We clean cooling ponds and settling basins for power stations and waterworks; today we drain them or send divers.
We need a tracked robot with a hydraulic arm that loosens silt on the flooded floor and pumps it ashore, for our own crews first and then for lease.

1. We need 30 a year. It is a middle-priced machine that has to last and be mended by us.
2. It works in fresh, abrasive water down to 8 m, sealed to IP68.
3. It delivers at least 50 m³/h of slurry against 15 m of head. It passes stones of 20 mm and keeps larger ones than the pump can take out of it.
4. Our floating line joins at the rear with a Storz B coupling.
5. With its tool full of mud it reaches 2.3 m ahead of the tracks on a level floor. It clears a lane 2 m wide without turning the machine.
6. The cutter gives 450 N m and works against 2,000 N from the side.
7. It travels at 10 m/min or more, presses on the floor with no more than 35 kPa on average, doesn't score concrete, and stays upright on slopes of 5 degrees.
8. It is at most 1,250 mm wide, for site gates, and at most 1,500 kg. A crane lifts it in one piece on a four-leg sling, with legs up to 45 degrees from plumb.
9. Our 30 mm tether brings two 380 V circuits, one of 230 V and signal pairs. Rated power is 19 kW in all. Crews will drag on the tether with up to 15 kN. Breakers and the stop button are in our cabinet on the bank.
10. The operator on the bank must see ahead and behind in the dark.
11. If it loses oil, it must notice and stop by itself.
12. A worn cutter is changed at the pond with hand tools, without opening any oil space.
13. The maker is a general fabricator with machining, welding, sheet and tube work and painting, and has suppliers for castings, forgings, mouldings, heat treatment, hydraulics and electronics.

**Design reasoning**

**What the floor allows**

Pressure on the floor settles the tracks. Two rubber tracks 200 mm wide, with 1,080 mm between axles, bear on 0.43 m². The estimated 1,300 kg gives 30 kPa, and the full 1,500 kg would give 34 kPa. Tracks 150 mm wide would give 39 kPa even at 1,300 kg. Steel tracks lose because they score concrete.

Each sprocket has 14 teeth at 72 mm pitch, so its radius is 160 mm. At 80 degrees a second that is 13.4 m/min. A rated 900 N m pulls 5.6 kN per track, together nearly the robot's weight.

**Swing the arm, not the body**

The crown is 0.54 m wide over its teeth, so a fixed arm would need four passes for a 2 m lane. A full turntable would take a 76 mm slurry hose, oil lines and cables through a turning joint. I hang the boom on a kingpost at the front instead. It swings 45 degrees each way, and with the nose 1.68 m ahead of the swing axis it covers 2.4 m.

One 63/30 cylinder swings it. At 16 MPa it pulls 38.6 kN, which on its 120 mm lever straight ahead is 4.6 kN m. A side load of 2,000 N at 1.68 m needs 3.4 kN m. At the left end of the swing the lever shrinks to 78 mm and the torque to 3.0 kN m. That is a shortfall I return to below.

**The pump goes on the stick**

On the deck, the pump would balance the arm, but it would suck through a long hose over three moving joints. On the stick it stands just above the head, with a short clear hose and a way that is nowhere narrower than 58.5 mm from neck to impeller. The price is 58 kg some 1.6 m beyond the boom's foot at full reach, or 0.9 kN m there. I accept it.

The bought pump is rated 60 m³/h against 20 m. That is 3.3 kW in water; with slurry at 1.2 times water's density and 55% efficiency it is 7.1 kW, so the motor is 7.5 kW.

**Boom, stick and their pins**

Cylinders beat geared electric joints here: they are cheap at several kN m, and a holding valve on each serves as the brake. The stretched arm reaches 3.0 m from the boom's foot. There the estimated boom (51 kg), stick with pump (103), head (62) and slurry and mud (35) weigh 4.6 kN m. The 63 mm lift cylinder pushes 49.9 kN on 177 mm, or 8.8 kN m. The stick cylinder gives 4.0 kN m on its shortest lever, against about 1.8 kN m of hanging weight.

Boom and stick are welded boxes of 4.76 mm S355. If all 8.8 kN m fell on the boom's smallest box, 134 by 104 mm, the stress would be 120 MPa. Baffles near the tip keep the box square when the stick twists it.

The three pivots share one 35 mm pin size, in flanged bronze bushes with lip seals. At the swing pivot, 8.8 kN m over 168 mm between bush centres is 52 kN, or 39 MPa on the bronze. At the stick pin, half of a 60 kN load and the side load's 3.5 kN m over 85 mm can add up to 71 kN on one bush, or 53 MPa.

**Cutting and sucking in one head**

A 250 cc orbital motor turns the crown directly. At 16 MPa it makes 637 N m in theory and about 562 in practice; continuously I count on 350. One of 200 cc would make about 450, less whatever the hoses take. At 562 N m the hub's key bears 37 kN on 3 by 48 mm, or 260 MPa; the hub's steel yields at 325. Two opposed taper roller bearings run in an oil bath behind a metal face seal, and a turning sleeve shields the seal from grit. Teeth are of 450 HB wear steel.

The mouth lies on the low side of the head's floor, behind a screen with 23 holes of 25 mm. Two fingers of the crown ring sweep it.

**Oil and electrics under 8 m of water**

Oil from the bank would need long pressure lines over the pond, so an 11 kW power unit rides on the deck and gives 27 L/min at 16 MPa. The cutter takes 18 L/min at 72 rpm, so cutting and full travel speed don't go together.

The tank is filled solid and can't breathe. A 6 L compensator takes up 0.7 L of rod volume and about 2 L of warming. A sensor on its piston stops the power unit when the reserve falls under 2 L.

Valves and electrics sit in two dry boxes. Their aluminium lids, 9.5 mm thick, see about 36 MPa at 0.8 bar. They close metal to metal on an O-ring inside the bolts.

**Thirty a year means plate and tube**

Patterns or dies for the kingpost, arm or head would be spread over 30 sets a year. Laser-cut plate, sawn tube, folded or rolled sheet and turned parts need none, and a change to a plate costs little more than a new cutting file.

Welding asks for its own precautions. Pivot bosses are honed afterwards, fork holes are drilled in line through a jig, and box flanges are ground flat. Deck plate is 12.7 mm so that most hold-down bolts thread straight into it. The control board is placed and soldered by a supplier. Tracks, rollers, idlers, motors, cylinders, pumps, valves, seals, sensors, cameras and lamps are bought.

**Lines that move with the arm**

Three oil hoses and two cables leave under the deck, climb the boom's right side and loop over to the stick. The slurry hose runs on the left, sliding in a ring, to a riser pipe under the top frame. The lift cylinder's hoses stand in a free loop meant to bend no tighter than R90. The tether's pull ends in a bolted grip, and slack cable goes on to its plug.

**Building and mending it**

The undercarriage comes first, with rollers, drives and tracks, then kingpost and deck. Power unit and tank follow, then the ballast, for it closes the way from below to the oil pump's hoses and must come off to change them. All three plates hang on the same four bolts, so a jack must carry their 100 kg whenever these go in or come out. Boxes and top frame are next. Boom, stick, pump and head are pinned or bolted on last, then hosed, filled and bled.

At the pond, one M12 bolt frees the crown, while a separate lock nut keeps bearings and seal closed. Four screws free the screen. New teeth are welded on in the shop.

**Verdict on each need**

- Volume: suited to 30 a year. Price: not costed. Life: not shown; the welds of boom and stick need a fatigue sum, and bushes and slurry pump a wear test. Mending: suited, as bushes, seals and drives are pressed, pinned or bolted in.
- 8 m and IP68: to be tested; each box has a leak-test valve.
- 50 m³/h at 15 m: to be tested with slurry; the pump's rating is above it.
- Stones: the screen passes 20 mm and stops anything that won't go through 25 mm; the pump is to be tested.
- Storz B at the rear: met.
- Reach 2.3 m with mud: to be tested. The load limit should allow about 2.6 m.
- Lane: met, 2.4 m.
- Cutter torque: 450 N m not shown even at peak; 350 N m continuous, so the buyer must say how long 450 have to last. 450 N m need 12.8 MPa at the motor. That leaves 3.2 of the 16: 1.2 for the valve, an estimated 0.7 for 9 m of hose with warm oil, and at most 1.0 for cooler and filter, since the cooler is rated 10 bar. The last 0.3 is too little to trust to estimates: the losses must be worked out, and the torque measured at the crown. The price is speed: 72 rpm, where 200 cc would turn at 90 on the same oil.
- 2,000 N from the side: missed. The swing cylinder gives it straight ahead in the working posture, but only 1.8 kN at the left end, and about 1.0 kN with the arm stretched there. The tracks skid round first: at 2.3 m from their middle, 2,000 N is 4.7 kN m. Under water they carry about 9.9 kN, on average 0.54 m from that middle, so at a friction of 0.5 on wet concrete they hold 2.7 kN m, or 1.2 kN at the crown. That grip is to be tested, but even 1,500 kg in air would hold only 4.0 kN m, and a stronger swing cylinder would just turn the robot. Hard silt must be cut by driving straight into it, where the tracks hold 4.9 kN; does that serve the buyer?
- Travel: met with the cutter stopped, 13.4 m/min. Floor pressure: met on average, 30 kPa at the estimated mass; the front of the tracks presses harder when the arm is stretched. Concrete: met by the rubber tracks; missed by the crown, whose steel teeth can still score it. Each robot needs a second crown for concrete, with polyurethane blades that stand well past its steel hub. How thick the blades must be and how the hub holds them has still to be worked out. They will wear faster, and how they cut settled silt is to be tested.
- Slope of 5 degrees: met by the sum, and to be tested. Without ballast the robot would tip at 5.2 kN m about the boom's foot, only 0.6 above the 4.6 of the arm stretched and loaded in air. That is an estimated 4 degrees in hand, and with a load limit alone a failed sensor could tip it on someone. So three steel plates, 100 kg together, hang under the rails at the sprocket axle, with 100 mm of clearance below their bolts. They add 1.1 kN m. A degree of slope takes about 0.15, so the 1.7 now in hand lasts for about 10 degrees. The board still limits the arm's moment, to about 60% of tipping and less on a slope.
- Width: met, 1,100 mm over the tracks and about 1,130 with a cable loop.
- Mass: estimated at 1,300 kg with the ballast; to be weighed with oil and hoses.
- Craning: to be proof-loaded. Two legs sharing 1,500 kg at 45 degrees pull 10.4 kN each, or 23 MPa beside an eye's hole. The eyes' welds on the posts' 3 mm walls and the two M10 bolts at each post's foot are likelier to give, and need their own sum first.
- Power: met by rated output, 11 + 7.5 + 0.24 = 18.7 kW of 19. The circuits draw 22 A and 15 A, or 24 kVA with losses and power factor; the buyer must say whether the 19 kW are meant at the cabinet.
- Tether: the 18-pole plug takes 25 A against 22. The grip holds 20 kN against 15, but its four M10 bolts aren't yet proven by a sum for a pull from the side or from above.
- Sight: two cameras and two lamps, one of each facing each way; to be tested in silt.
- Oil loss: to be tested.
- Cutter change: one bolt, and no oil space is opened. The hub could stick after months in water, so the pocket round its bolt is threaded M48 x 1.5 for a puller that goes with each robot, with a 28 mm steel pad to keep its screw off the shaft's M12 thread. Puller and pad aren't in the model yet. Whether the puller's M16 screw then frees the hub is to be tested.

The joints have no encoders, so the operator steers by eye. Track tension is set by screws without a recoil spring, so a stone in the track loads the idler directly. Before release, axle and screws must be calculated for that load, or a spring added.

**A crown too hard for concrete**

The model that follows still lacks the soft crown, and the hub's puller with its pad. That holds up its release, and so do the sums owed above and the buyer's answers on side load, cutter torque and power.

design.py (build123d, millimetres) builds the pieces and their assembly, and ends with product, the parts list, where each made piece names the folder of its shop programs. Its other words: bodies: what moves as one, the first standing still; joins: how the copies of a body hold; joints: a tree, each at 0 in the pose drawn; holds_by: the pair that keeps a setting, or hand, or load; loops: pins that close a linkage; couples: gears, screws, belts and cables; cables: drawn only; order: each copy with the way it comes from, and how far; show: about six seconds of the product at work; digs: goes into the ground; in_place: wound, tied or threaded where it sits; yearly: how many are made in a year; spec: the ratings, loads, sizes and flows of such a product; drives: what moves each axis; tools: tool points with their payload. Part 1 of 6:

FILE: design.py
"""Underwater desilting robot: rubber tracks, a swinging boom and a stick that carries a slurry pump and a crown cutter."""

from functools import cache
from math import acos, atan2, copysign, cos, degrees, hypot, pi, radians, sin, sqrt, tan

from build123d import *


# Stock plate, named by the nearest millimetre
T1, T3, T5, T6, T8, T10, T13, T16, T19 = 0.91, 3.04, 4.76, 6.35, 7.94, 9.53, 12.7, 15.88, 19.05
BEND_R = 10
GASKET, GASKET_GAP = 3, 2.4  # rubber sheet, and what the bolts squeeze it to
WELD_PLAY = 0.2

# Threads: coarse pitch, clearance hole, spanner size and head height; pipe threads to ISO 228 as (diameter, pitch)
PITCH = {3: 0.5, 4: 0.7, 6: 1, 8: 1.25, 10: 1.5, 12: 1.75, 16: 2}
CLEAR = {3: 3.4, 4: 4.5, 6: 6.6, 8: 9, 10: 11, 12: 13.5, 16: 17.5}
HEXAGON = {6: (10, 4), 8: (13, 5.3), 10: (16, 6.4), 12: (18, 7.5), 16: (24, 10)}
SOCKET_HEAD = {3: (5.5, 2.5), 4: (7, 3), 6: (10, 5), 8: (13, 6), 10: (16, 8), 12: (18, 10)}
SINK = 2.24
G38, G34 = (16.66, 1.337), (26.44, 1.814)
M10_FINE, M16_FINE, M20_FINE, M25_FINE, M32_FINE, M35_FINE = (10, 1), (16, 1.5), (20, 1.5), (25, 1.5), (32, 1.5), (35, 1.5)

# Plain bearings: bore, outside, length, flange
RUN_PLAY, PRESS = 0.08, 0.05
BUSH_FLANGE, END_PLAY = 3, 0.5
PIVOT_BUSH = (35, 50, 40, 60)
DUST_SEAL_D, DUST_SEAL_W, DUST_SEAL_SEAT, LIP_BITE = 45, 4, 4.5, 0.8  # sunk under the bush's face, where the fork can't touch it
PIVOT_GAP = BUSH_FLANGE + END_PLAY
BOSS_D = 70
PIVOT_D, PIVOT_SPIGOT_D, PIVOT_CAP_D, PIVOT_PROUD, PIVOT_LEAD = 35, 25, 86, 5, 20  # the proud end is a cone that opens the seals' lips
KEEPER_R, KEEPER_TAB_R, KEEPER_TURNS = 60, 11, (65, -90, 202)  # the cap's tab is screwed down outside the boss: swing, foot, stick
CAP_WELD = 3  # the cap is welded from outside only, in a chamfer that is dressed flush
GREASE_AT, GREASE_D, NIPPLE_DEPTH = 72, 4, 10
SWING_PIN_D, LIFT_PIN_D, CROWD_PIN_D = 25, 35, 30  # cylinder pins
PIN_COLLAR, PIN_HEAD_T, PIN_THREAD, PIN_WASHER_D, SPACER_WALL = 14, 6, 22, 44, 5
PIN_FLAT, PIN_STOP, PIN_STOP_PLAY = 1, (10, 24), 0.4  # a flat on the head lies against a welded stop

# Tracks: rubber track 200 x 72 x 44
TRACK_Y, AXLE_Z, SPROCKET_X, WHEELBASE = 450, 190, -550, 1080
IDLER_X = SPROCKET_X + WHEELBASE
TRACK_W, TRACK_PITCH, TRACK_LINKS, SPROCKET_TEETH = 200, 72, 44, 14
TRACK_IN_R, TRACK_CARCASS, CORE_R, CORE_W, GUIDE_LUG_W, GUIDE_LUG_H = 160, 16, 11, 24, 22, 22
PITCH_R = TRACK_PITCH * SPROCKET_TEETH / (2 * pi)
ROOT_R, TIP_R, TOOTH_GAP_R = PITCH_R - CORE_R, 168, 22
HUB_D, HUB_OUT, HUB_FLANGE_D, HUB_FLANGE_T, HUB_BOLT_R, HUB_BOLTS = 204, 80, 260, 18, 116, 9
TRAVEL_BODY_D, TRAVEL_BODY_L, TRAVEL_FLANGE_D, TRAVEL_FLANGE_T = 140, 85, 210, 18
TRAVEL_BOLT_R, TRAVEL_BOLTS, TRAVEL_PORT_X = 90, 8, 40
ROLLER_D, ROLLER_W, ROLLER_IN, ROLLER_CAP_D = 100, 34, 41, 86
ROLLER_BITE = 1
ROLLER_RISE = TRACK_IN_R - ROLLER_D / 2 + ROLLER_BITE
LOWER_ROLLERS, UPPER_ROLLERS = (-300, -40, 220), (-210, 155)
BRACKET_L, BRACKET_W, ROLLER_BOLT_X, ROLLER_FOOT_T = 90, 70, 34, 12
ROLLER_AXLE_D, ROLLER_NOSE_R = 25, 20  # the guide lugs pass 7 mm under the round nose
BEAM_W, BEAM_H, BEAM_WALL, BEAM_X0, BEAM_X1 = 120, 100, 8, -345, 340
BRACKET_REACH = ROLLER_RISE - BEAM_H / 2
MOTOR_PLATE_R, MOTOR_PLATE_L = 112, 300
GUIDE_X0, GUIDE_X1, GUIDE_H, GUIDE_FLANGE, GUIDE_TRAVEL = 265, 590, 160, 48, 22
IDLER_AXLE_L, TENSION_Y, TENSION_LUG_W = 184, 79, 28
IDLER_HUB_D, IDLER_SLEEVE_D, IDLER_BLOCK_L, IDLER_BLOCK_T = 90, 50, 60, 12
LASHING_AT = ((-215, 185, 0), (315, 190, T6))

# Centre frame
CROSS_X, CROSS_W, CROSS_WALL = (-170, 130), 80, 6
RAIL_Y, RAIL_W, RAIL_H, RAIL_WALL, RAIL_X0 = 270, 60, 80, 6, -430
RAIL_Z = AXLE_Z + CROSS_W / 2
BULKHEAD_X, BULKHEAD_W, BULKHEAD_Z0 = 560, 620, 140
RAIL_X1 = BULKHEAD_X - T16
LEG_X, PAD_W, PAD_L, PAD_SCREW_Y = (-390, -100, RAIL_X1 - RAIL_W / 2), 60, 140, 52
RAM_WINDOW, HOSE_WINDOW, HOSE_WINDOW_R = (-117, 212, 124, 90), (170, 390, 120, 110), 25
BRACE_Y, BRACE_Z = 25, (160, 220, 404)
BALLAST_X, BALLAST_L, BALLAST_W, BALLAST_PLATES = -540, 380, 590, 3  # 100 kg, just under the travel motors' hoses
BALLAST_BOLT_X, BALLAST_BOSS = (-412, -372), (30, 62)
TRIM_T, TRIM_LIP = 2, 4

# Deck and top frame
DECK_X0, DECK_X1, DECK_W, DECK_Z, DECK_INSET = -697, 595, 1060, 520, 5
DECK_T = T13
DECK_UNDER = DECK_Z - DECK_T
TUBE, DECK_WALL, TOP_WALL = 40, 4, 2.5
DECK_CROSS_X, DECK_WINDOW, DECK_WINDOW_R = (-300, 0), (270, 0, 420, 260), 30
POST, POST_WALL, POST_X, POST_Y = 50, 3, (-70, 555), 465
FOOT_W, FOOT_L, FOOT_BOLT_Y, GUSSET_H, POST_CAP = 70, 120, 44, 100, 64
GUSSET_SLIT = (35, 36, 68, 34, 6)  # across, up, slant, length, width
POST_VENT = (10, 0)  # open while the post is welded; the top tube then covers it and is welded tight all round
EYE_AT, EYE_R, EYE_D, EYE_ROOT, EYE_TURN = (60, 20), 28, 20, (18, 140), (62, 52)  # lifting eyes for 2 t shackles, from the top of each post's inner corner
TOP_Z, TOP_GAP, INNER_RAIL_Y = 1095, 110, 280
TOP_UNDER = TOP_Z - TUBE
FRAME_NUT_X = (-450, 90, 350)  # welded-on nuts that take accessories and hose ties
TAB_W, TAB_L, TAB_HOLE, FRONT_LOOK_Y, REAR_LOOK_Y = 40, 50, 32, (330, 235), (445, 350)

# Oil tank and power unit
TANK_X, TANK_Y, TANK_L, TANK_W, TANK_TOP = -408, -360, 484, 300, 370
TANK_BOLT_X, TANK_BOLT_Y, TANK_FLOOR_L, TANK_FLOOR_W = 264, 120, 560, 312
COVER_D, COVER_Z, COVER_BOLT_R, COVER_BOLTS, MANHOLE_D = 330, 186, 150, 12, 264
FILTER_AT, LEVEL_AT, SIGHT_AT = (-70, 70), (195, -95), (-90, 185)
FILLER_AT, LEAK_OIL_AT, LEAK_OIL_Z = (-190, 95), (190, 110), (45, 83, 121)
SUCTION_AT, BALANCE_AT, DRAIN_AT, PORT_BOSS_D, PORT_THREAD = (-112, 100), (130, 250), (0, 40), 50, 16
POWER_AT, POWER_FLANGE_D, POWER_FLANGE_T, POWER_BOLT_R, POWER_SPIGOT_D = (-520, 110), 300, 20, 132.5, 230  # IEC FF265
POWER_D, POWER_H, OIL_PUMP_W, OIL_PUMP_Z = 220, 500, 100, -100
OIL_HOSE_D, OIL_HOSE_BORE, OIL_BEAD_D, OIL_TAIL_BORE, OIL_ELBOW_D = 35, 25, 27, 20, 32  # from the tank to the pump
COMPENSATOR_AT, COMPENSATOR_D, COMPENSATOR_H, COMPENSATOR_FOOT, COMPENSATOR_BOLT = (-590, 420), 190, 340, 200, 170
COOLER_X, COOLER_HEADS, COOLER_W, COOLER_H = -626, ((-150, 90), (300, 40)), 60, 190  # headers: middle and length
COOLER_TUBE_D, COOLER_PITCH, COOLER_PORT_PITCH, COOLER_SCREW_PITCH = 22, 30, 42, 40
GRIP_AT, GRIP_FOOT, GRIP_BOLT, GRIP_H, TETHER_D = (-650, -60), (80, 96), (56, 76), 45, 30

# Sealed boxes: valves on the right, electrics on the left
BOX_X, BOX_Y, BOX_L, BOX_W, BOX_TOP, BOX_LIP = 245, 370, 476, 260, 266, 35
BOX_TAB_X, BOX_TAB_Y = 288, (0, 90)
RIB_PITCH, RIB_H, RIB_END_Y, LID_EDGE = 83, 90, 37, 17
VENT_AT = (-120, 85)
BOX_INSIDE = BOX_W / 2 - T6
BOX_CORD, BOX_GROOVE, GROOVE_R = 5.33, (7, 4), 20  # O-rings, squeezed 25% with the metal faces shut
BOX_FLANGE_T, LID_T, LID_GROOVE, LID_RING = 12.2, T10, (482, 266), 456  # after welding the flange is straightened to 0.4 and ground flat from 12.7
PORT_WALL_T, BANK_GROOVE, BANK_RING = 12.3, (380, 106), 291  # ground from 12.7
PORT_PITCH, PORT_COLUMNS, BANK_Z, PORT_ROWS, PORT_WINDOW = 50, 7, 77, 32, (344, 62)
BANK_L, BANK_W, BANK_H, BANK_SCREW_PITCH, BANK_SCREW_ROWS = 400, 170, 122, 80, 82  # the screws stand on the wet side of the O-ring, in blind holes
VALVE_GLAND_AT, VALVE_LEAK_AT = (0, 238), (-170, -85)
GLAND_Z, LOW_GLAND_Z = 140, 95
TETHER_X, POWER_GLAND_X, DEPTH_X, SOCKET_BOSS_D = 185, (128, 78), 30, 56
SIGNAL_GLAND_AT = [(x, GLAND_Z) for x in (-15, -60, -105, -150, -195)] + [(x, LOW_GLAND_Z) for x in (-38, -83, 7, -128, -173)]
TRAY_L, TRAY_W, TRAY_POST_D, TRAY_POST_H, TRAY_SCREW = 440, 220, 18, 14, (208, 98)
TRAY_Z = T10 + TRAY_POST_H + T5
EARTH_AT, LEAK_AT, TRAY_HOLE_D = (-25, 60), (-75, 60), 34
BOARD_AT, BOARD_L, BOARD_W, BOARD_T, STANDOFF_H = (-105, -45), 170, 100, 1.6, 10
BOARD_HOLES = [(x, y) for x in (-80, 0, 80) for y in (-45, 45)]
BOARD_PLUGS = {"supply": (74, 22), "switch": (74, 4), "link": (74, -16), "valves": (-40, 42), "lamps": (50, 42), "depth": (55, -42), "pump": (25, -42),
               "level": (-25, -42), "leak": (-55, -42), "reserve": (-8, -11), "angle": (14, -11), "load": (36, -11)}
SUPPLY, TERMINALS, SWITCH = (105, -55, 160, 90, 40), (110, 45, 160, 36, 40), (-155, 55, 70, 55, 25)  # x, y, length, width, height
UNIT_EAR, UNIT_EAR_T = 8, 4

# Throttle block and slurry riser under the top frame
THROTTLE_L, THROTTLE_W, THROTTLE_H, THROTTLE_PITCH, THROTTLE_LINES = 280, 70, 50, 42, 6
THROTTLE_ROW, THROTTLE_BOLT, THROTTLE_CROSS_Z, THROTTLE_PORT_DEPTH, THROTTLE_WAY_D = 16, 129, 34, 14, 8
CRUSH_TUBE_D = 14
PIPE_D, PIPE_WALL, PIPE_BEND_R = 76, 4, 115  # DN65
HOSE_D, HOSE_BORE = 76, 63.5  # slurry hose, 2 1/2 inch
TAIL_BORE, BEAD_D, BEAD_W, BEAD_PITCH, CLAMP_W = 55, 66, 6, 22, 14  # hose tails
SUCTION_BORE = 58.5  # the same from the neck to the impeller's eye
SHORT_TAIL, LONG_TAIL, TAIL_COLLAR = 2 * BEAD_PITCH, 3 * BEAD_PITCH, 10  # for suction and for pressure
RISER_AT, RISER_Z, RISER_OUT, RISER_PLATE_R = (10, 125), 935, 40, 52
RISER_TOP = TOP_Z + 16
HANGER_X, HANGER_W = 140, 160  # the riser's second support, behind its coupling
OUTLET_PLATE, OUTLET_BOLT_Y, OUTLET_H = (70, 150), 58, 48

# Kingpost
SWING_X, KING_Z, SWING_BOSS_L = 645, 199, 210
ROOF_Z = KING_Z + SWING_BOSS_L + 2 * PIVOT_GAP
YOKE_Z, YOKE_R, YOKE_ROOT, YOKE_HOLLOW, YOKE_TOE, YOKE_LAND = (218, 378), 52, 95, 40, 15, 3
WEB_SLOT = (80, 36)  # the yokes' rings turn in these
KING_TUBE_Z = 296  # a tube of the cross tubes' section lies between the cheeks, under the boom's foot
SWING_EAR, SWING_EAR_R, SWING_EYE_W, SWING_BASE_X = (23, -120), 32, 30, 218
SWING_FORK = SWING_EYE_W + 2 * END_PLAY
WEB_X, CHEEK_X, KING_NOSE_X, KING_R = 39, 33, 135, 48
FOOT_AT, FOOT_R, LIFT_BASE_AT, NOSE_R = (755, 410), 52, (817, 244), 45
FOOT_BOSS_L = 146
CHEEK_Y = FOOT_BOSS_L / 2 + PIVOT_GAP

# Boom, from its foot pin: forward, up
BOOM_W, BOOM_TIP, TIP_PLATE_R = 134, (627, 1147), 55
BACK_KNEE, BACK_END, BACK_R = (26, 640), (524, 1098), 300
BELLY_KNEE, BELLY_END, BELLY_R = (209, 606), (596, 1023), 200
LIFT_EYE_AT, EAR_R, CROWD_BASE_AT, LUG_R = (324, 600), 48, (2, 707), 36
BRIDGE_AT, BRIDGE_H = 122, 30  # along the belly from its knee
FOOT_BAFFLE_AT, TIP_BAFFLE_AT, KNEE_BAFFLE = ((12, 65), 170), ((552, 1052), 134), ((131, 617), 151, 152)  # place, slant, height
FORK_BAFFLE_AT = ((455, 955), TIP_BAFFLE_AT[1])  # inside the boom where the tip plates end
BOOM_GUIDE_AT, GUIDE_W, GUIDE_D, GUIDE_WALL, GUIDE_L = ((118, 598), 52), 62, 50, 3, 45
LINER_EYE, LINER_SHIFT, LINER_L = (53, 36, 8.5), 1.5, 30
HOSE_RING_AT, HOSE_RING_D, HOSE_RING_L = ((150, 640), 60), 102, 30
ANGLE_SENSOR, SENSOR_PAD = (-300, -5, 40, 30, 22), (76, 36)  # from the stick pin, on the boom's left side: place, length, width, height

# Stick, from its pin: along it, and across it toward the pump
STICK_LEAN, STICK_W, STICK_L, STICK_R = 22, 100, 1065, 48
HEEL_AT, HEEL_R, NECK_HOLLOW = (-194, 82), 40, (-135, -62, -95)
STICK_TOP_END, STICK_BELLY_END, BACK_START, BELLY_START, DOUBLER_END = 186, 76, -150, 60, 130
PLUG_SLOTS = ((-140, 84, 120, 36), (-103, 86, 120, 36), (-66, 88, 120, 36), (-6, 86, 0, 50), (62, 68, 0, 44))  # along, across, slant, length
HEEL_BAFFLE_AT, NOSE_BAFFLE_AT = ((77, 48), 90), ((1060, 131), 90)
STICK_IN = STICK_W / 2 - T5
NOSE_START, NOSE_CORNER, NOSE_PLUGS, NOSE_PLUG_D = (827, 895), 105, ((865, 104), (906, 123)), 14
HEAD_BOLTS, SLEEVE_D = ((985, 94), (985, 144), (1035, 99), (1035, 149)), 28
SLEEVE_L, SHIM_R = 114, 16  # the sleeves stand clear of their welds, and shims fill the fork
FORK_IN, CHEEK_SLOT = SLEEVE_L / 2 + T1, (1178, 163, 44, 10)
FITTED_D, FITTED_L, FITTED_THREAD = 17, 160, 32  # DIN 609 M16

# Slurry pump and its mounts
PUMP_V, PUMP_TOP, PUMP_BASE, PUMP_D, VOLUTE_D, VOLUTE_U = 293, 20, 540, 174, 250, (410, 520)
PUMP_RIM_R, PUMP_WAIST_R, PUMP_FOOT_R = 97, 76, 88
PUMP_BOLTS, PUMP_GLANDS = (86, 80), ((-40, 32), (-18, -36))
DISCHARGE_AT, DISCHARGE_FLANGE_D, DISCHARGE_BOLT_R = (472, 50, 142), 130, 53
ELBOW_LEGS, ELBOW_TURNS = (70, 115, 80), (90, 110)
BAND_U, BAND_W, BAND_LAP, BAND_BOLT, BAND_SLOT, SEAT_LEG = 202, 66, 70, (18, 53), 12, 50
SEAT_V = PUMP_V - PUMP_D / 2
SEAT_FOOT, CAGE_FOOT = (76, 65, SEAT_V - T6), (125, 138, 208)  # width, from, to
CAGE_L, CAGE_W, CAGE_FRONT, CAGE_HOLE_D, KEY_HOLE_D = 155, 124, 392, 84, 20
STICK_GUIDE_AT = (700, 376)

# Cutter head, from the top of its shell down the axis
HEAD_U, HEAD_V, SHELL_D, SHELL_L = 1082, 330, 316, 392
SHELL_IN_D, NECK_AT = SHELL_D - 2 * T3, (PUMP_V - HEAD_V, 0)
RIM_IN_D, HEAD_LID_D, HEAD_LID_BOLT_R, HEAD_LID_BOLTS, NECK_L = 264, 308, 143, 6, 40
WINDOW_W, WINDOW_D, GROMMET_LIP = 91, 60, 3
FLOOR_W, HEAD_RIB_W = SHELL_L - T10, 156
MOUTH_R, MOUTH_W, MOUTH_ARC = 110, 65, 160  # the suction mouth, on the side that lies low
SCREEN_HOLE_D, SCREEN_PITCH, SCREEN_ROWS = 25, 30, ((94, 10), (126, 13))  # 113 cm2, 1.5 m/s
SCREEN_RIM, SCREEN_ARC, SCREEN_SCREW_R, SCREEN_SCREW_ARC = (74, 149), 228, (100, 130), 212
FLOOD_HOLE_D, FLOOD_R, FLOOD_HOLES, FLOOD_PITCH = 40, 122, 3, 28  # the rest of the shell floods and drains through these
HOOD_H, HOOD_IN_R, HOOD_ARC = 60, 70, 150
NECK_WALL, NECK_LEGS, NECK_TURN, NECK_SHORT = 2.5, (80, 102), 28, 4  # the neck goes on down to the mouth, and ends short of its socket's floor
NECK_SOCKET_D, NECK_SOCKET_H, NECK_POCKET_D, NECK_THROAT_H, NECK_FUNNEL = 84, 34, 72, 5, (82, 9)  # it takes a neck that is 4 off, and catches one at 9
NECK_GROOVE, NECK_LIP_T = (78, 16, 6), 2  # diameter, from the socket's foot, width
GUARD_D, GUARD_WALL, GUARD_L, GUARD_HOLE_D = 140, 3, 44, 24
HOUSING_W, HOUSING_END, HOUSING_D, HOUSING_NOSE_D, HOUSING_BOLT_R = 366, 509, 134, 90, 56
OIL_PLUG_W, OIL_PLUG_SEAT = 416, 15  # filling and level plug
PILOT_D, PILOT_H, MOTOR_BOLT_R, MOTOR_FLANGE_T, MOTOR_SHAFT_D, MOTOR_SHAFT_L = 82.55, 6.4, 53.2, 15, 32, 68  # SAE A
MOTOR_KEY_W, MOTOR_KEY_L = 10, 45  # DIN 6885
PILOT_RING, PILOT_RECESS, SLEEVE_RING, SLEEVE_RECESS = (82, 2.5), (89, 2), (35, 2.5), (39, 3.3)  # O-rings
MOTOR_TOP, MOTOR_PORT_AT = 205, ((0, -23), (-21, 14), (21, 14))  # end ports, a spanner apart
BEARING, CONE_W, CUP_W, CUP_SEAT_D = (35, 72, 18.25), 17, 15, 62  # 30207, back to back in an oil bath
BEARING_W, BEARING_PRESS = (444, 497), 0.02  # the outer faces of both cones
SEAL, SEAL_SEAT, SEAL_GAP = (55, 70, 80), 9, 3  # metal face seal: bore, face and seat
SHAFT_W, SHAFT_END, SHAFT_TOP_D, SHOULDER_D, SHOULDER_W, HUB_SEAT_D, HUB_SEAT_W = 378, 601, 58, 45, 441, 30, 542
SPINDLE_NUT_D, SPINDLE_NUT_T, SPINDLE_THREAD = 52, 9, 13  # KMK 7; it holds bearings, face seal and sleeve whether the crown is on or off
KEY_W, KEY_H, KEY_L, KEY_DEPTH, KEY_AT = 8, 7, 56, 4, 571  # DIN 6885
CROWN_HUB_D, CROWN_HUB_W, CROWN_HUB_L = 64, 532, 90
NUT_POCKET, BOLT_POCKET, HUB_WASHER_D, WEDGE_WASHER = (54, 11), (48, 20), 45, (19.5, 2.5, 13)  # nut and bolt lie inside the hub, out of the grit; the bolt's pocket is threaded for a puller
SKIRT_W, SKIRT_D, SKIRT_IN_D, SKIRT_FLANGE = 440, 104, 98, (118, 6)  # the bright sleeve turns round the housing as a labyrinth
SKIRT_DRAIN_D, SKIRT_DRAINS = 8, 3  # silt leaves the sleeve before it reaches the seal
RING_W, RING_D, RING_IN_D, CROWN_CENTRE, CROWN_TURN = 400, 440, 300, 400, -48
WIPER_W, WIPER_TIP, WIPERS = 44, (84, 8), 2  # fingers of the ring that sweep the screen
BLADE_IN_R, BLADE_OUT_R, BLADES = 155, 212, 4
TOOTH_ANGLES, TOOTH_ROOT, TOOTH_SHOULDER, TOOTH_TIP, TOOTH_W = (19, 52), 168, 245, 288, (66, 90)
TOOTH_SLOT, TOOTH_BEVEL, TOOTH_LAND = (192, 30, 12), 40, 1.6  # slot for a plug weld: radius, length, width

# Cylinders: bore, rod, barrel, barrel's end from the base pin, closed length, stroke, base eye, rod eye, valve's place, valve's side, pin, nipples' side.
# Their stroke ends are the stops of swing, boom and stick.
LIFT_RAM = (63, 35, 76, 467, 555, 270, 79, 60, 160, -1, LIFT_PIN_D, -1)
CROWD_RAM = (63, 35, 73, 514, 580, 346, 60, 63, 105, 1, CROWD_PIN_D, 1)
SWING_RAM = (63, 30, 73, 305, 358, 173, SWING_EYE_W, SWING_EYE_W, 100, 1, SWING_PIN_D, -1)
EYE_WALL, EYE_BOSS, RAM_BASE, RAM_PISTON, RAM_VALVE, RAM_PORT_PITCH = 12, 2, 55, 45, (32, 44, 70), 32
LUG_IN = STICK_W / 2 + T6 - T13
LONG_SPACER, SHORT_SPACER = BOOM_W / 2 - LIFT_RAM[7] / 2 - END_PLAY, LUG_IN - CROWD_RAM[6] / 2 - END_PLAY
HOSE_END_L, HOSE_END_THREAD = 55, 12
HOSE_ELBOW, HOSE_ELBOW_SLEEVE, HOSE_ELBOW_TURNS = (42, 18, 45, 48), 36, (20, 110)  # straight, radius, angle, straight; turned on the lift and crowd cylinders
TWIN_CLAMP_AT, TWIN_CLAMP_TURN, TWIN_CLAMP, TWIN_PITCH = (565, 0), -30, (30, 53, 27), 29  # DIN 3015-3, on the deck behind the swing pin

LOW, HIGH = (Align.CENTER, Align.CENTER, Align.MIN), (Align.CENTER, Align.CENTER, Align.MAX)
CUT = Mode.SUBTRACT
X, Y, Z = Vector(1, 0, 0), Vector(0, 1, 0), Vector(0, 0, 1)
BOTH = (-1, 1)


# Shapes that many pieces share

def polar(r, angle, centre=(0, 0)):
    return centre[0] + r * cos(radians(angle)), centre[1] + r * sin(radians(angle))


def circle_of(r, count, start=0):
    return [polar(r, start + 360 * k / count) for k in range(count)]


def corners(length, width):
    return [(i * length / 2, j * width / 2) for i in BOTH for j in BOTH]


def row(pitch, count):
    return [pitch * (k - (count - 1) / 2) for k in range(count)]


def normal(a, b):
    """The bearing of the outward normal on the straight from lobe a to lobe b, each (x, y, r)."""
    return degrees(atan2(b[1] - a[1], b[0] - a[0]) - acos((a[2] - b[2]) / hypot(b[0] - a[0], b[1] - a[1])))


def wrap(*lobes):
    """A face whose outline runs anticlockwise round (x, y, r): a lobe, a hollow if r is negative, a corner without r."""
    lobes = [(*lobe, 0)[:3] for lobe in lobes]
    edges = []
    for before, here, after in zip(lobes[-1:] + lobes, lobes, lobes[1:] + lobes[:1]):
        come, go, r = normal(before, here), normal(here, after), here[2]
        if r:
            swept = (go - come) % 360 if r > 0 else -((come - go) % 360)
            edges.append(Edge.make_three_point_arc(*(polar(r, come + swept * k / 2, here) for k in range(3))))
        edges.append(Edge.make_line(polar(r, go, here), polar(after[2], go, after)))
    return Face(Wire(edges))


def knee(before, corner, after, r):
    """The lobe of radius r that rounds a corner."""
    a, b = (Vector(before) - Vector(corner)).normalized(), (Vector(after) - Vector(corner)).normalized()
    centre = Vector(corner) + (a + b).normalized() * (abs(r) / sin(radians(a.get_angle(b)) / 2))
    return centre.X, centre.Y, r


def folded(points, r, t):
    """The section of a bent strip: its inner face runs through points and turns left at each, with radius r."""
    points = [Vector(p) for p in points]
    out = [(b - a).normalized().cross(Z) * t for a, b in zip(points, points[1:])]
    bends = [knee(a, b, c, r)[:2] for a, b, c in zip(points, points[1:], points[2:])]
    first, last = points[0] + out[0], points[-1] + out[-1]
    return wrap((first.X, first.Y), *((*c, r + t) for c in bends), (last.X, last.Y), (points[-1].X, points[-1].Y),
                *((*c, -r) for c in bends[::-1]), (points[0].X, points[0].Y))


def tap_drill(d, pitch):
    """The stock drill for a thread: in tenths to 13 mm, in halves above."""
    return round(d - pitch + 0.001, 1) if d - pitch < 13 else round(2 * (d - pitch)) / 2


def blind_thread(d, pitch, depth, drilled):
    """What a tap and its drill take out, down from z = 0; drilled is to the drill's point."""
    core = tap_drill(d, pitch) / 2
    section = wrap((0, 0), (0, -drilled), (core, core / tan(radians(59)) - drilled), (core, -depth), (d / 2, -depth), (d / 2, 0))
    return Solid.revolve(Plane.XZ * section, 360, Axis.Z)


def blind_hole(d, drilled):
    section = wrap((0, 0), (0, -drilled), (d / 2, d / 2 / tan(radians(59)) - drilled), (d / 2, 0))
    return Solid.revolve(Plane.XZ * section, 360, Axis.Z)


def end_circles(part, radius=None):
    """The round edges at both ends of a piece that stands on the z axis."""
    circles = part.edges().filter_by(GeomType.CIRCLE).group_by(Axis.Z)
    return [e for e in circles[0] + circles[-1] if radius is None or abs(e.radius - radius) < 0.01]


def plate(length, width, t, r=0, holes=(), d=0):
    with BuildPart() as piece:
        with BuildSketch():
            RectangleRounded(length, width, r) if r else Rectangle(length, width)
            if holes:
                with Locations(*holes):
                    Circle(d / 2, mode=CUT)
        extrude(amount=t)
    return piece.part


def disc(d, t, bore=0, holes=(), hole_d=0):
    with BuildPart() as piece:
        with BuildSketch():
            Circle(d / 2)
            if bore:
                Circle(bore / 2, mode=CUT)
            if holes:
                with Locations(*holes):
                    Circle(hole_d / 2, mode=CUT)
        extrude(amount=t)
    return piece.part


def collar(d, bore, length, edge=0.5):
    with BuildPart() as piece:
        Cylinder(d / 2, length, align=LOW)
        Hole(bore / 2)
        chamfer(end_circles(piece), edge)
    return piece.part


def box_tube(w, h, wall, length, mitres=(), holes=(), d=0):
    """Along x, with length on its axis; a mitred end (-1 or 1) is longest on the -y side."""
    with BuildPart() as piece:
        with BuildSketch(Plane.YZ):
            RectangleRounded(w, h, 2 * wall)
            RectangleRounded(w - 2 * wall, h - 2 * wall, wall, mode=CUT)
        extrude(amount=length / 2 + w, both=True)
        for end in BOTH:
            split(bisect_by=Plane((end * length / 2, 0, 0), z_dir=(-end, -(end in mitres), 0)))
        if holes:
            with Locations(*((x, 0, 0) for x in holes)):
                Cylinder(d / 2, h, mode=CUT)
    return piece.part


def bent_pipe(legs, turns, second=Y):
    """From the origin along z; the first bend goes toward x, the next toward second."""
    at, heading, edges = Vector(), Z, []
    for leg, turn, toward in zip(legs, (*turns, 0), (X, second, second)):
        edges.append(Edge.make_line(at, at + heading * leg))
        at += heading * leg
        if turn:
            spots = [at + (heading * sin(radians(a)) + toward * (1 - cos(radians(a)))) * PIPE_BEND_R for a in (0, turn / 2, turn)]
            edges.append(Edge.make_three_point_arc(*spots))
            at, heading = spots[-1], heading * cos(radians(turn)) + toward * sin(radians(turn))
    return Wire(edges)


def pipe(path, d=PIPE_D, wall=PIPE_WALL):
    with BuildPart() as piece:
        with BuildSketch():
            Circle(d / 2)
            Circle(d / 2 - wall, mode=CUT)
        sweep(path=path)
    return piece.part


def tail(length, root=TAIL_COLLAR, bore=TAIL_BORE, d=HOSE_BORE, bead=BEAD_D):
    """A beaded hose tail up from z = 0, on a collar that narrows from the pipe's bore."""
    with BuildPart() as piece:
        Cylinder(d / 2, length, align=LOW)
        with Locations(*((0, 0, z) for z in range(length, 0, -BEAD_PITCH))):
            Cylinder(bead / 2, BEAD_W, align=HIGH)
        chamfer(piece.edges().sort_by(Axis.Z)[-1], 2)
        Hole(bore / 2)
        if root:
            Cylinder(PIPE_D / 2, root, align=HIGH)
            Cone(PIPE_D / 2 - PIPE_WALL, bore / 2, root, align=HIGH, mode=CUT)
    return piece.part


def groove(length, width):
    """What an O-ring's groove takes out, down from z = 0; the sizes are those of its middle line."""
    with BuildPart() as piece:
        with BuildSketch():
            for grow, mode in ((BOX_GROOVE[0], Mode.ADD), (-BOX_GROOVE[0], CUT)):
                RectangleRounded(length + grow, width + grow, GROOVE_R + grow / 2, mode=mode)
        extrude(amount=-BOX_GROOVE[1])
    return piece.part


# Bushes, bosses and pins

@cache
def make_pivot_bush():
    bore, outside, length, flange = PIVOT_BUSH
    with BuildPart() as piece:
        Cylinder((outside + PRESS) / 2, length, align=HIGH)
        Cylinder(flange / 2, BUSH_FLANGE, align=LOW)
        with Locations((0, 0, BUSH_FLANGE)):
            CounterBoreHole(bore / 2, DUST_SEAL_D / 2, DUST_SEAL_SEAT)
        chamfer(end_circles(piece), 0.5)
    return piece.part


def boss(length):
    return collar(BOSS_D, PIVOT_BUSH[1], length, 1)


STICK_BOSS_L = BOOM_W - 2 * PIVOT_GAP


def make_swing_boss():
    return boss(SWING_BOSS_L)


def make_foot_boss():
    return boss(FOOT_BOSS_L)


def make_stick_boss():
    return boss(STICK_BOSS_L)


SWING_GRIP, FOOT_GRIP, TIP_GRIP = ROOF_Z - KING_Z + 2 * T19, 2 * (CHEEK_Y + T16), BOOM_W + 2 * T13
HEEL_GRIP, FORK_GRIP = STICK_W + 2 * T6, T19 + SWING_FORK + T13


def pivot_pin_length(grip):
    return round(grip) + PIVOT_PROUD


def pivot_pin(grip):
    length, r = pivot_pin_length(grip), (PIVOT_D - RUN_PLAY) / 2
    with BuildPart() as piece:
        Cylinder(r, length - PIVOT_PROUD, align=HIGH)
        Cylinder(PIVOT_SPIGOT_D / 2, T10, align=LOW)
        chamfer(piece.edges().sort_by(Axis.Z)[-1], CAP_WELD)
        with Locations((0, 0, -length)):
            Cone(r - PIVOT_PROUD * tan(radians(PIVOT_LEAD)), r, PIVOT_PROUD, align=LOW)
        with Locations(Location((0, 0, -length), (180, 0, 0))):  # grease way
            add(blind_thread(*M10_FINE, NIPPLE_DEPTH, GREASE_AT + 8), mode=CUT)
        with Locations((0, 0, GREASE_AT - length)):
            Cylinder(GREASE_D / 2, PIVOT_D, rotation=(90, 0, 0), mode=CUT)
    return piece.part


@cache
def make_pin_cap():
    with BuildPart() as piece:
        with BuildSketch() as outline:
            Circle(PIVOT_CAP_D / 2)
            SlotCenterPoint((KEEPER_R / 2, 0), (KEEPER_R, 0), 2 * KEEPER_TAB_R)
            fillet([v for v in outline.vertices() if abs(hypot(v.X, v.Y) - PIVOT_CAP_D / 2) < 0.01 and abs(v.Y) > 1], 5)
            Circle((PIVOT_SPIGOT_D + WELD_PLAY) / 2, mode=CUT)
        extrude(amount=T10)
        with Locations((KEEPER_R, 0, T10)):
            CounterSinkHole(CLEAR[8] / 2, SINK * 8 / 2, T10, 90)
    return piece.part


def make_swing_pin():
    return pivot_pin(SWING_GRIP)


def make_foot_pin():
    return pivot_pin(FOOT_GRIP)


def make_stick_pin():
    return pivot_pin(TIP_GRIP)


def ram_pin_length(grip):
    return round(grip + END_PLAY, 1)


def ram_pin(d, grip):
    with BuildPart() as piece:
        Cylinder((d - RUN_PLAY) / 2, ram_pin_length(grip), align=HIGH)
        Cylinder((d + PIN_COLLAR) / 2, PIN_HEAD_T, align=LOW)
        chamfer(end_circles(piece), 1)
        with Locations((d / 2 + PIN_FLAT, 0)):
            Box(d, 2 * d, PIN_HEAD_T, align=(Align.MIN, Align.CENTER, Align.MIN), mode=CUT)
        with Locations(Location((0, 0, -ram_pin_length(grip)), (180, 0, 0))):
            add(blind_thread(10, PITCH[10], PIN_THREAD, PIN_THREAD + 8), mode=CUT)
    return piece.part


@cache
def make_fork_pin():
    return ram_pin(SWING_PIN_D, FORK_GRIP)


def make_kingpost_pin():
    return ram_pin(LIFT_PIN_D, FOOT_GRIP)


def make_ear_pin():
    return ram_pin(LIFT_PIN_D, TIP_GRIP)


@cache
def make_heel_pin():
    return ram_pin(CROWD_PIN_D, HEEL_GRIP)


@cache
def make_pin_stop():
    return plate(*PIN_STOP, T6, 1)


@cache
def make_end_washer():
    return disc(PIN_WASHER_D, T5, CLEAR[10])


def spacer_size(pin, length):
    return pin + 2 * SPACER_WALL, pin + END_PLAY, length


@cache
def make_long_spacer():
    return collar(*spacer_size(LIFT_PIN_D, LONG_SPACER))


@cache
def make_short_spacer():
    return collar(*spacer_size(CROWD_PIN_D, SHORT_SPACER))


# Undercarriage

BEAM_L, CROSS_L, RAIL_L = BEAM_X1 - BEAM_X0, 2 * TRACK_Y - BEAM_W, RAIL_X1 - RAIL_X0
LEG_L = DECK_UNDER - T13 - RAIL_Z - RAIL_H


@cache
def make_track_beam():
    return box_tube(BEAM_W, BEAM_H, BEAM_WALL, BEAM_L)


@cache
def make_beam_cap():
    return plate(BEAM_W - BEAM_WALL, BEAM_H - BEAM_WALL, T5, 8, [(0, -35)], 8)


@cache
def make_cross_tube():
    return box_tube(CROSS_W, CROSS_W, CROSS_WALL, CROSS_L)


@cache
def make_rail():
    return box_tube(RAIL_W, RAIL_H, RAIL_WALL, RAIL_L)


@cache
def make_rail_cap():
    return plate(RAIL_W - RAIL_WALL, RAIL_H - RAIL_WALL, T5, 9, [(0, -26)], 8)


BALLAST_Z = RAIL_Z - BALLAST_BOSS[1]
BALLAST_BOLTS = [(x - BALLAST_X, s * RAIL_Y) for s in BOTH for x in BALLAST_BOLT_X]


@cache
def make_ballast_boss():
    """Welded under a rail, and tapped from below."""
    with BuildPart() as piece:
        Cylinder(BALLAST_BOSS[0] / 2, BALLAST_BOSS[1], align=HIGH)
        add(blind_thread(16, PITCH[16], 30, 38), mode=CUT)
    return piece.part


@cache
def make_ballast_plate():
    return plate(BALLAST_L, BALLAST_W, T19, 10, BALLAST_BOLTS, CLEAR[16])


@cache
def make_leg():
    return box_tube(RAIL_W, RAIL_W, RAIL_WALL, LEG_L)


PAD_SCREWS = [(0, s * PAD_SCREW_Y) for s in BOTH]


@cache
def make_leg_pad():
    return plate(PAD_W, PAD_L, T13, 6, PAD_SCREWS, 12)


@cache
def make_motor_plate():
    with BuildPart() as piece:
        with BuildSketch():
            add(wrap((0, 0, MOTOR_PLATE_R), (MOTOR_PLATE_L - 8, -32, 8), (MOTOR_PLATE_L - 8, 32, 8)))
            Circle(TRAVEL_BODY_D / 2 + 0.25, mode=CUT)
            with PolarLocations(TRAVEL_BOLT_R, TRAVEL_BOLTS):
                Circle(CLEAR[12] / 2, mode=CUT)
        extrude(amount=T19)
    return piece.part


ROLLER_BOLTS = [(s * ROLLER_BOLT_X, 0) for s in BOTH]


@cache
def make_roller_bracket():
    return plate(BRACKET_L, BRACKET_W, T16, 5, ROLLER_BOLTS, 12)


GUIDE_SECTION = [(GUIDE_H / 2 - T6, T6 - GUIDE_FLANGE), (GUIDE_H / 2 - T6, 0), (T6 - GUIDE_H / 2, 0), (T6 - GUIDE_H / 2, T6 - GUIDE_FLANGE)]
GUIDE_LENGTH, TENSION_HOLE = GUIDE_X1 - GUIDE_X0, (0, TENSION_Y - BEAM_W / 2 - T6)


@cache
def make_idler_guide():
    with BuildPart() as piece:
        extrude(folded(GUIDE_SECTION, BEND_R, T6), GUIDE_LENGTH / 2, both=True)
        with BuildSketch(Plane.XZ):
            with Locations((0, IDLER_X - (GUIDE_X0 + GUIDE_X1) / 2)):
                SlotCenterToCenter(2 * GUIDE_TRAVEL, PIVOT_D + 0.4, 90)
        extrude(amount=-T6, mode=CUT)
    return piece.part


@cache
def make_tension_lug():
    with BuildPart() as piece:
        with BuildSketch():
            half = GUIDE_H / 2 - BEND_R - T6
            add(wrap((-half, 0), (half, 0), (half - 6, 10, 6), (24, TENSION_LUG_W - 4, 8), (-24, TENSION_LUG_W - 4, 8), (6 - half, 10, 6)))
            with Locations(TENSION_HOLE):
                Circle(CLEAR[12] / 2, mode=CUT)
        extrude(amount=T10)
    return piece.part


@cache
def make_sprocket():
    with BuildPart() as piece:
        with BuildSketch() as outline:
            Circle(TIP_R)
            with PolarLocations(ROOT_R + TOOTH_GAP_R, SPROCKET_TEETH, 90):
                Circle(TOOTH_GAP_R, mode=CUT)
            fillet([v for v in outline.vertices() if abs(v.Y) > 1 and abs(hypot(v.X, v.Y) - TIP_R) < 0.01], 6)
            Circle(HUB_D / 2 + 0.2, mode=CUT)
            with PolarLocations(HUB_BOLT_R, HUB_BOLTS):
                Circle(CLEAR[10] / 2, mode=CUT)
        extrude(amount=T19)
    return piece.part


@cache
def make_idler_axle():
    with BuildPart() as piece:
        Cylinder((PIVOT_D - RUN_PLAY) / 2, IDLER_AXLE_L)
        chamfer(end_circles(piece), 1)
        with Locations(*((0, 0, s * TENSION_Y) for s in BOTH)):
            Cylinder(6, PIVOT_D, rotation=(0, 90, 0), mode=CUT)
    return piece.part


def make_bulkhead():
    with BuildPart() as piece:
        with BuildSketch():
            top = DECK_UNDER - TUBE
            with Locations((0, (BULKHEAD_Z0 + top) / 2)):
                RectangleRounded(BULKHEAD_W, top - BULKHEAD_Z0, 12)
            with Locations(RAM_WINDOW[:2]):
                RectangleRounded(*RAM_WINDOW[2:], 10, mode=CUT)
            with Locations(*((s * HOSE_WINDOW[0], HOSE_WINDOW[1]) for s in BOTH)):
                RectangleRounded(*HOSE_WINDOW[2:], HOSE_WINDOW_R, mode=CUT)
        extrude(amount=T16)
    return piece.part


@cache
def make_bulkhead_brace():
    """Carries the boom's moment from the bulkhead to the front cross tube."""
    with BuildPart() as piece:
        with BuildSketch():
            root, (bottom, low, high) = CROSS_X[1] + CROSS_W / 2, BRACE_Z
            Polygon((root, bottom), (RAIL_X1, bottom), (RAIL_X1, high), (RAIL_X1 - 20, high), (root, low), align=None)
        extrude(amount=T10)
    return piece.part


YOKE_X = BULKHEAD_X - SWING_X


def yoke_blank():
    """A ring round the boss. Its root widens to the left only, for the swing cylinder's rod passes on the right."""
    with BuildPart() as piece:
        with BuildSketch():
            toe = YOKE_X + YOKE_TOE
            add(wrap((YOKE_X, -YOKE_R), (0, 0, YOKE_R), (toe + YOKE_HOLLOW + 1, YOKE_R + YOKE_HOLLOW, -YOKE_HOLLOW), (toe, YOKE_ROOT), (YOKE_X, YOKE_ROOT)))
            Circle((BOSS_D + WELD_PLAY) / 2, mode=CUT)
        extrude(amount=T19)
    return piece.part


@cache
def make_swing_yoke():
    """Bevelled from both sides, and welded right through to the bulkhead; 7 mm fillets run round the boss above and below."""
    with BuildPart() as piece:
        add(yoke_blank())
        chamfer(piece.edges().filter_by(Axis.Y).group_by(Axis.X)[0], (T19 - YOKE_LAND) / 2)
    return piece.part


def ram_lug(root, t):
    with BuildPart() as piece:
        with BuildSketch():
            add(wrap((-root, -40), (0, 0, SWING_EAR_R - 2), (-root, 40)))
            Circle(SWING_PIN_D / 2, mode=CUT)
        extrude(amount=t)
    return piece.part


def make_lower_ram_lug():
    return ram_lug(SWING_BASE_X - CROSS_X[1] - CROSS_W / 2, T19)


def make_upper_ram_lug():
    return ram_lug(SWING_BASE_X - CROSS_X[1] + CROSS_W / 4, T13)


# Deck and top frame

DECK_L, DECK_X = DECK_X1 - DECK_X0, (DECK_X0 + DECK_X1) / 2
POST_L = TOP_UNDER - T5 - DECK_Z - T10
POSTS = [(x, s * POST_Y) for s in BOTH for x in POST_X]
LEGS = [(x, s * RAIL_Y) for s in BOTH for x in LEG_X]
FOOT_BOLTS = [(0, s * FOOT_BOLT_Y) for s in BOTH]
TANK_BOLTS = corners(2 * TANK_BOLT_X, 2 * TANK_BOLT_Y)
BOX_BOLTS = [(s * BOX_TAB_X, y) for s in BOTH for y in BOX_TAB_Y]
DECK_SCREWS = [(x + i, y + j) for x, y in LEGS for i, j in PAD_SCREWS]
POST_BOLTS = [(x + i, y + j) for x, y in POSTS for i, j in FOOT_BOLTS]
POWER_BOLTS = [polar(POWER_BOLT_R, 45 + 90 * k, POWER_AT) for k in range(4)]
HOLD_DOWNS = [(TANK_X + x, TANK_Y + y) for x, y in TANK_BOLTS] + [(BOX_X - s * x, s * (BOX_Y - y)) for s in BOTH for x, y in BOX_BOLTS] \
    + [(at[0] + x, at[1] + y) for at, size in ((COMPENSATOR_AT, (COMPENSATOR_BOLT,) * 2), (GRIP_AT, GRIP_BOLT)) for x, y in corners(*size)]
COOLER_SCREWS = [(COOLER_X + x, y) for y, _ in COOLER_HEADS for x in row(COOLER_SCREW_PITCH, 2)]
COOLER_PORTS = [(COOLER_X, COOLER_HEADS[0][0] - y) for y in row(COOLER_PORT_PITCH, 2)]


def make_deck():
    with BuildPart() as piece:
        with BuildSketch():
            with Locations((DECK_X, 0)):
                RectangleRounded(DECK_L - 2 * DECK_INSET, DECK_W - 2 * DECK_INSET, 5)
            with Locations(DECK_WINDOW[:2]):
                RectangleRounded(*DECK_WINDOW[2:], DECK_WINDOW_R, mode=CUT)
            with Locations(POWER_AT):
                Circle(POWER_SPIGOT_D / 2 + 0.25, mode=CUT)
            with Locations(*((TANK_X + x, TANK_Y + y) for x, y in (SUCTION_AT, LEAK_OIL_AT))):
                Circle(40, mode=CUT)
            for d, holes in ((10, HOLD_DOWNS + POST_BOLTS), (12, POWER_BOLTS), (8, [TWIN_CLAMP_AT]), (28, COOLER_PORTS)):
                with Locations(*holes):
                    Circle(d / 2, mode=CUT)
        extrude(amount=DECK_T)
        for d, screws in ((12, DECK_SCREWS), (10, COOLER_SCREWS)):
            with Locations(*((x, y, DECK_T) for x, y in screws)):
                CounterSinkHole(CLEAR[d] / 2, SINK * d / 2, DECK_T, 90)
    return piece.part


SIDE_L, END_L, BETWEEN_L = DECK_L - TUBE, DECK_W - TUBE, DECK_W - 2 * TUBE
STUB_L = (DECK_W - TUBE - TOP_GAP) / 2
REAR_INNER_L, FRONT_INNER_L = POST_X[0] - DECK_X0 - 1.5 * TUBE, DECK_X1 - POST_X[0] - 1.5 * TUBE


@cache
def make_deck_side():
    return box_tube(TUBE, TUBE, DECK_WALL, SIDE_L, BOTH)


@cache
def make_deck_end():
    return box_tube(TUBE, TUBE, DECK_WALL, END_L, BOTH)


@cache
def make_deck_bearer():
    return box_tube(TUBE, TUBE, DECK_WALL, BETWEEN_L)


@cache
def make_post():
    return box_tube(POST, POST, POST_WALL, POST_L)


@cache
def make_post_foot():
    return plate(FOOT_W, FOOT_L, T10, 4, FOOT_BOLTS, CLEAR[10])


@cache
def make_post_gusset():
    with BuildPart() as piece:
        with BuildSketch():
            toe, top = FOOT_L / 2 - 4, POST / 2 - 2 * POST_WALL
            Polygon((-toe, 0), (toe, 0), (toe, 8), (top, GUSSET_H), (-top, GUSSET_H), (-toe, 8), align=None)
            across, up, slant, *slit = GUSSET_SLIT
            for s in BOTH:
                with Locations((s * across, up)):
                    SlotOverall(*slit, -s * slant, mode=CUT)
        extrude(amount=T5)
    return piece.part


@cache
def make_post_cap():
    return plate(POST_CAP, POST_CAP, T5, 6, [POST_VENT], 6)


@cache
def make_lifting_eye():
    """It points at the hook over the centre of mass, so that the sling pulls in its plane; 4 mm fillets run down both sides of the post's corner."""
    with BuildPart() as piece:
        with BuildSketch():
            add(wrap((0, -EYE_ROOT[1]), (10, -EYE_ROOT[1]), (*EYE_AT, EYE_R), (0, -EYE_ROOT[0])))
            with Locations(EYE_AT):
                Circle(EYE_D / 2, mode=CUT)
        extrude(amount=T13)
    return piece.part


@cache
def make_top_side():
    return box_tube(TUBE, TUBE, TOP_WALL, SIDE_L, BOTH)


def make_top_end():
    return box_tube(TUBE, TUBE, TOP_WALL, END_L, BOTH)


@cache
def make_top_stub():
    return box_tube(TUBE, TUBE, TOP_WALL, STUB_L, (-1,))


def make_top_bearer():
    return box_tube(TUBE, TUBE, TOP_WALL, BETWEEN_L, holes=[s * THROTTLE_BOLT for s in BOTH], d=CRUSH_TUBE_D)


@cache
def make_crush_tube():
    return disc(CRUSH_TUBE_D, TUBE, CLEAR[8])


@cache
def make_rear_stringer():
    return box_tube(TUBE, TUBE, TOP_WALL, REAR_INNER_L)


@cache
def make_front_stringer():
    return box_tube(TUBE, TUBE, TOP_WALL, FRONT_INNER_L)


@cache
def make_lamp_tab():
    with BuildPart() as piece:
        with BuildSketch():
            add(wrap((0, -TAB_W / 2), (TAB_HOLE, 0, TAB_L - TAB_HOLE), (0, TAB_W / 2)))
            with Locations((TAB_HOLE, 0)):
                Circle(CLEAR[10] / 2, mode=CUT)
        extrude(amount=T6)
    return piece.part

def make_riser_plate():
    with BuildPart() as piece:
        with BuildSketch():
            root = POST_X[0] + TUBE / 2 - RISER_AT[0]
            add(wrap((root, -RISER_PLATE_R), (0, 0, RISER_PLATE_R), (root, RISER_PLATE_R)))
            Circle((PIPE_D + WELD_PLAY) / 2, mode=CUT)
        extrude(amount=T6)
    return piece.part


RISER_BEARER_L = 2 * INNER_RAIL_Y - TUBE


def make_riser_bearer():
    return box_tube(TUBE, TUBE, TOP_WALL, RISER_BEARER_L)


def make_riser_hanger():
    """From the pipe's axis; lapped on the front of its bearer."""
    with BuildPart() as piece:
        with BuildSketch():
            lap = TOP_UNDER - RISER_Z, TOP_Z - RISER_Z - 8
            add(wrap((0, 0, RISER_PLATE_R), *((HANGER_W / 2, z) for z in lap), *((-HANGER_W / 2, z) for z in lap[::-1])))
            Circle((PIPE_D + WELD_PLAY) / 2, mode=CUT)
        extrude(amount=T6)
    return piece.part


RISER_LEGS = (RISER_TOP - RISER_Z - PIPE_BEND_R, RISER_OUT)


def make_riser_pipe():
    return pipe(bent_pipe(RISER_LEGS, (90,)))


OUTLET_BOLTS = [(22, s * OUTLET_BOLT_Y) for s in BOTH]


def make_outlet_plate():
    return plate(*OUTLET_PLATE, T10, 8, OUTLET_BOLTS, 8)


THROTTLE_X = row(THROTTLE_PITCH, THROTTLE_LINES)
THROTTLE_DRILLED, NEEDLE_DEPTH, NEEDLE_DRILLED = 40, 12, 20
THROTTLE_CROSS_DEPTH = THROTTLE_W / 2 + THROTTLE_ROW + 6


def make_throttle_block():
    """Ports up. Each pair of G3/8 ports is joined by a cross hole that a needle valve narrows."""
    with BuildPart() as piece:
        Box(THROTTLE_L, THROTTLE_W, THROTTLE_H, align=HIGH)
        with Locations(*((s * THROTTLE_BOLT, 0) for s in BOTH)):
            Hole(CLEAR[8] / 2)
        with Locations(*((x, s * THROTTLE_ROW) for x in THROTTLE_X for s in BOTH)):
            add(blind_thread(*G38, THROTTLE_PORT_DEPTH, THROTTLE_PORT_DEPTH + 8), mode=CUT)
            add(blind_hole(THROTTLE_WAY_D, THROTTLE_DRILLED), mode=CUT)
        with Locations(*(Location((x, -THROTTLE_W / 2, -THROTTLE_CROSS_Z), (90, 0, 0)) for x in THROTTLE_X)):
            add(blind_thread(*M16_FINE, NEEDLE_DEPTH, NEEDLE_DRILLED), mode=CUT)
            add(blind_hole(THROTTLE_WAY_D - 2, THROTTLE_CROSS_DEPTH), mode=CUT)
    return piece.part


# Oil tank

TANK_IN_W, TANK_IN_H = TANK_W - 2 * T6, TANK_TOP - T6 - T10
TANK_SECTION = [(TANK_W / 2, T10 + TANK_IN_H), (-TANK_IN_W / 2, T10 + TANK_IN_H), (-TANK_IN_W / 2, T10)]
COVER_HOLES = circle_of(COVER_BOLT_R, COVER_BOLTS, 90)
TANK_PORTS = [((y, TANK_TOP, x), (0, -1, 0)) for x, y in (FILTER_AT, LEVEL_AT, FILLER_AT)]


def make_tank_floor():
    with BuildPart() as piece:
        add(plate(TANK_FLOOR_L, TANK_FLOOR_W, T10, 10, TANK_BOLTS, CLEAR[10]))
        with Locations(SUCTION_AT, LEAK_OIL_AT):
            Hole(G34[0] / 2)
    return piece.part


def make_tank_shell():
    with BuildPart() as piece:
        extrude(folded(TANK_SECTION, BEND_R, T6), TANK_L / 2, both=True)
        with Locations(Plane((-TANK_W / 2, COVER_Z, 0), z_dir=X)):
            Cylinder(MANHOLE_D / 2, T6, align=LOW, mode=CUT)
        with Locations(*(Plane(at, z_dir=way) for at, way in TANK_PORTS)):
            Cylinder(G34[0] / 2, T6, align=LOW, mode=CUT)
    return piece.part
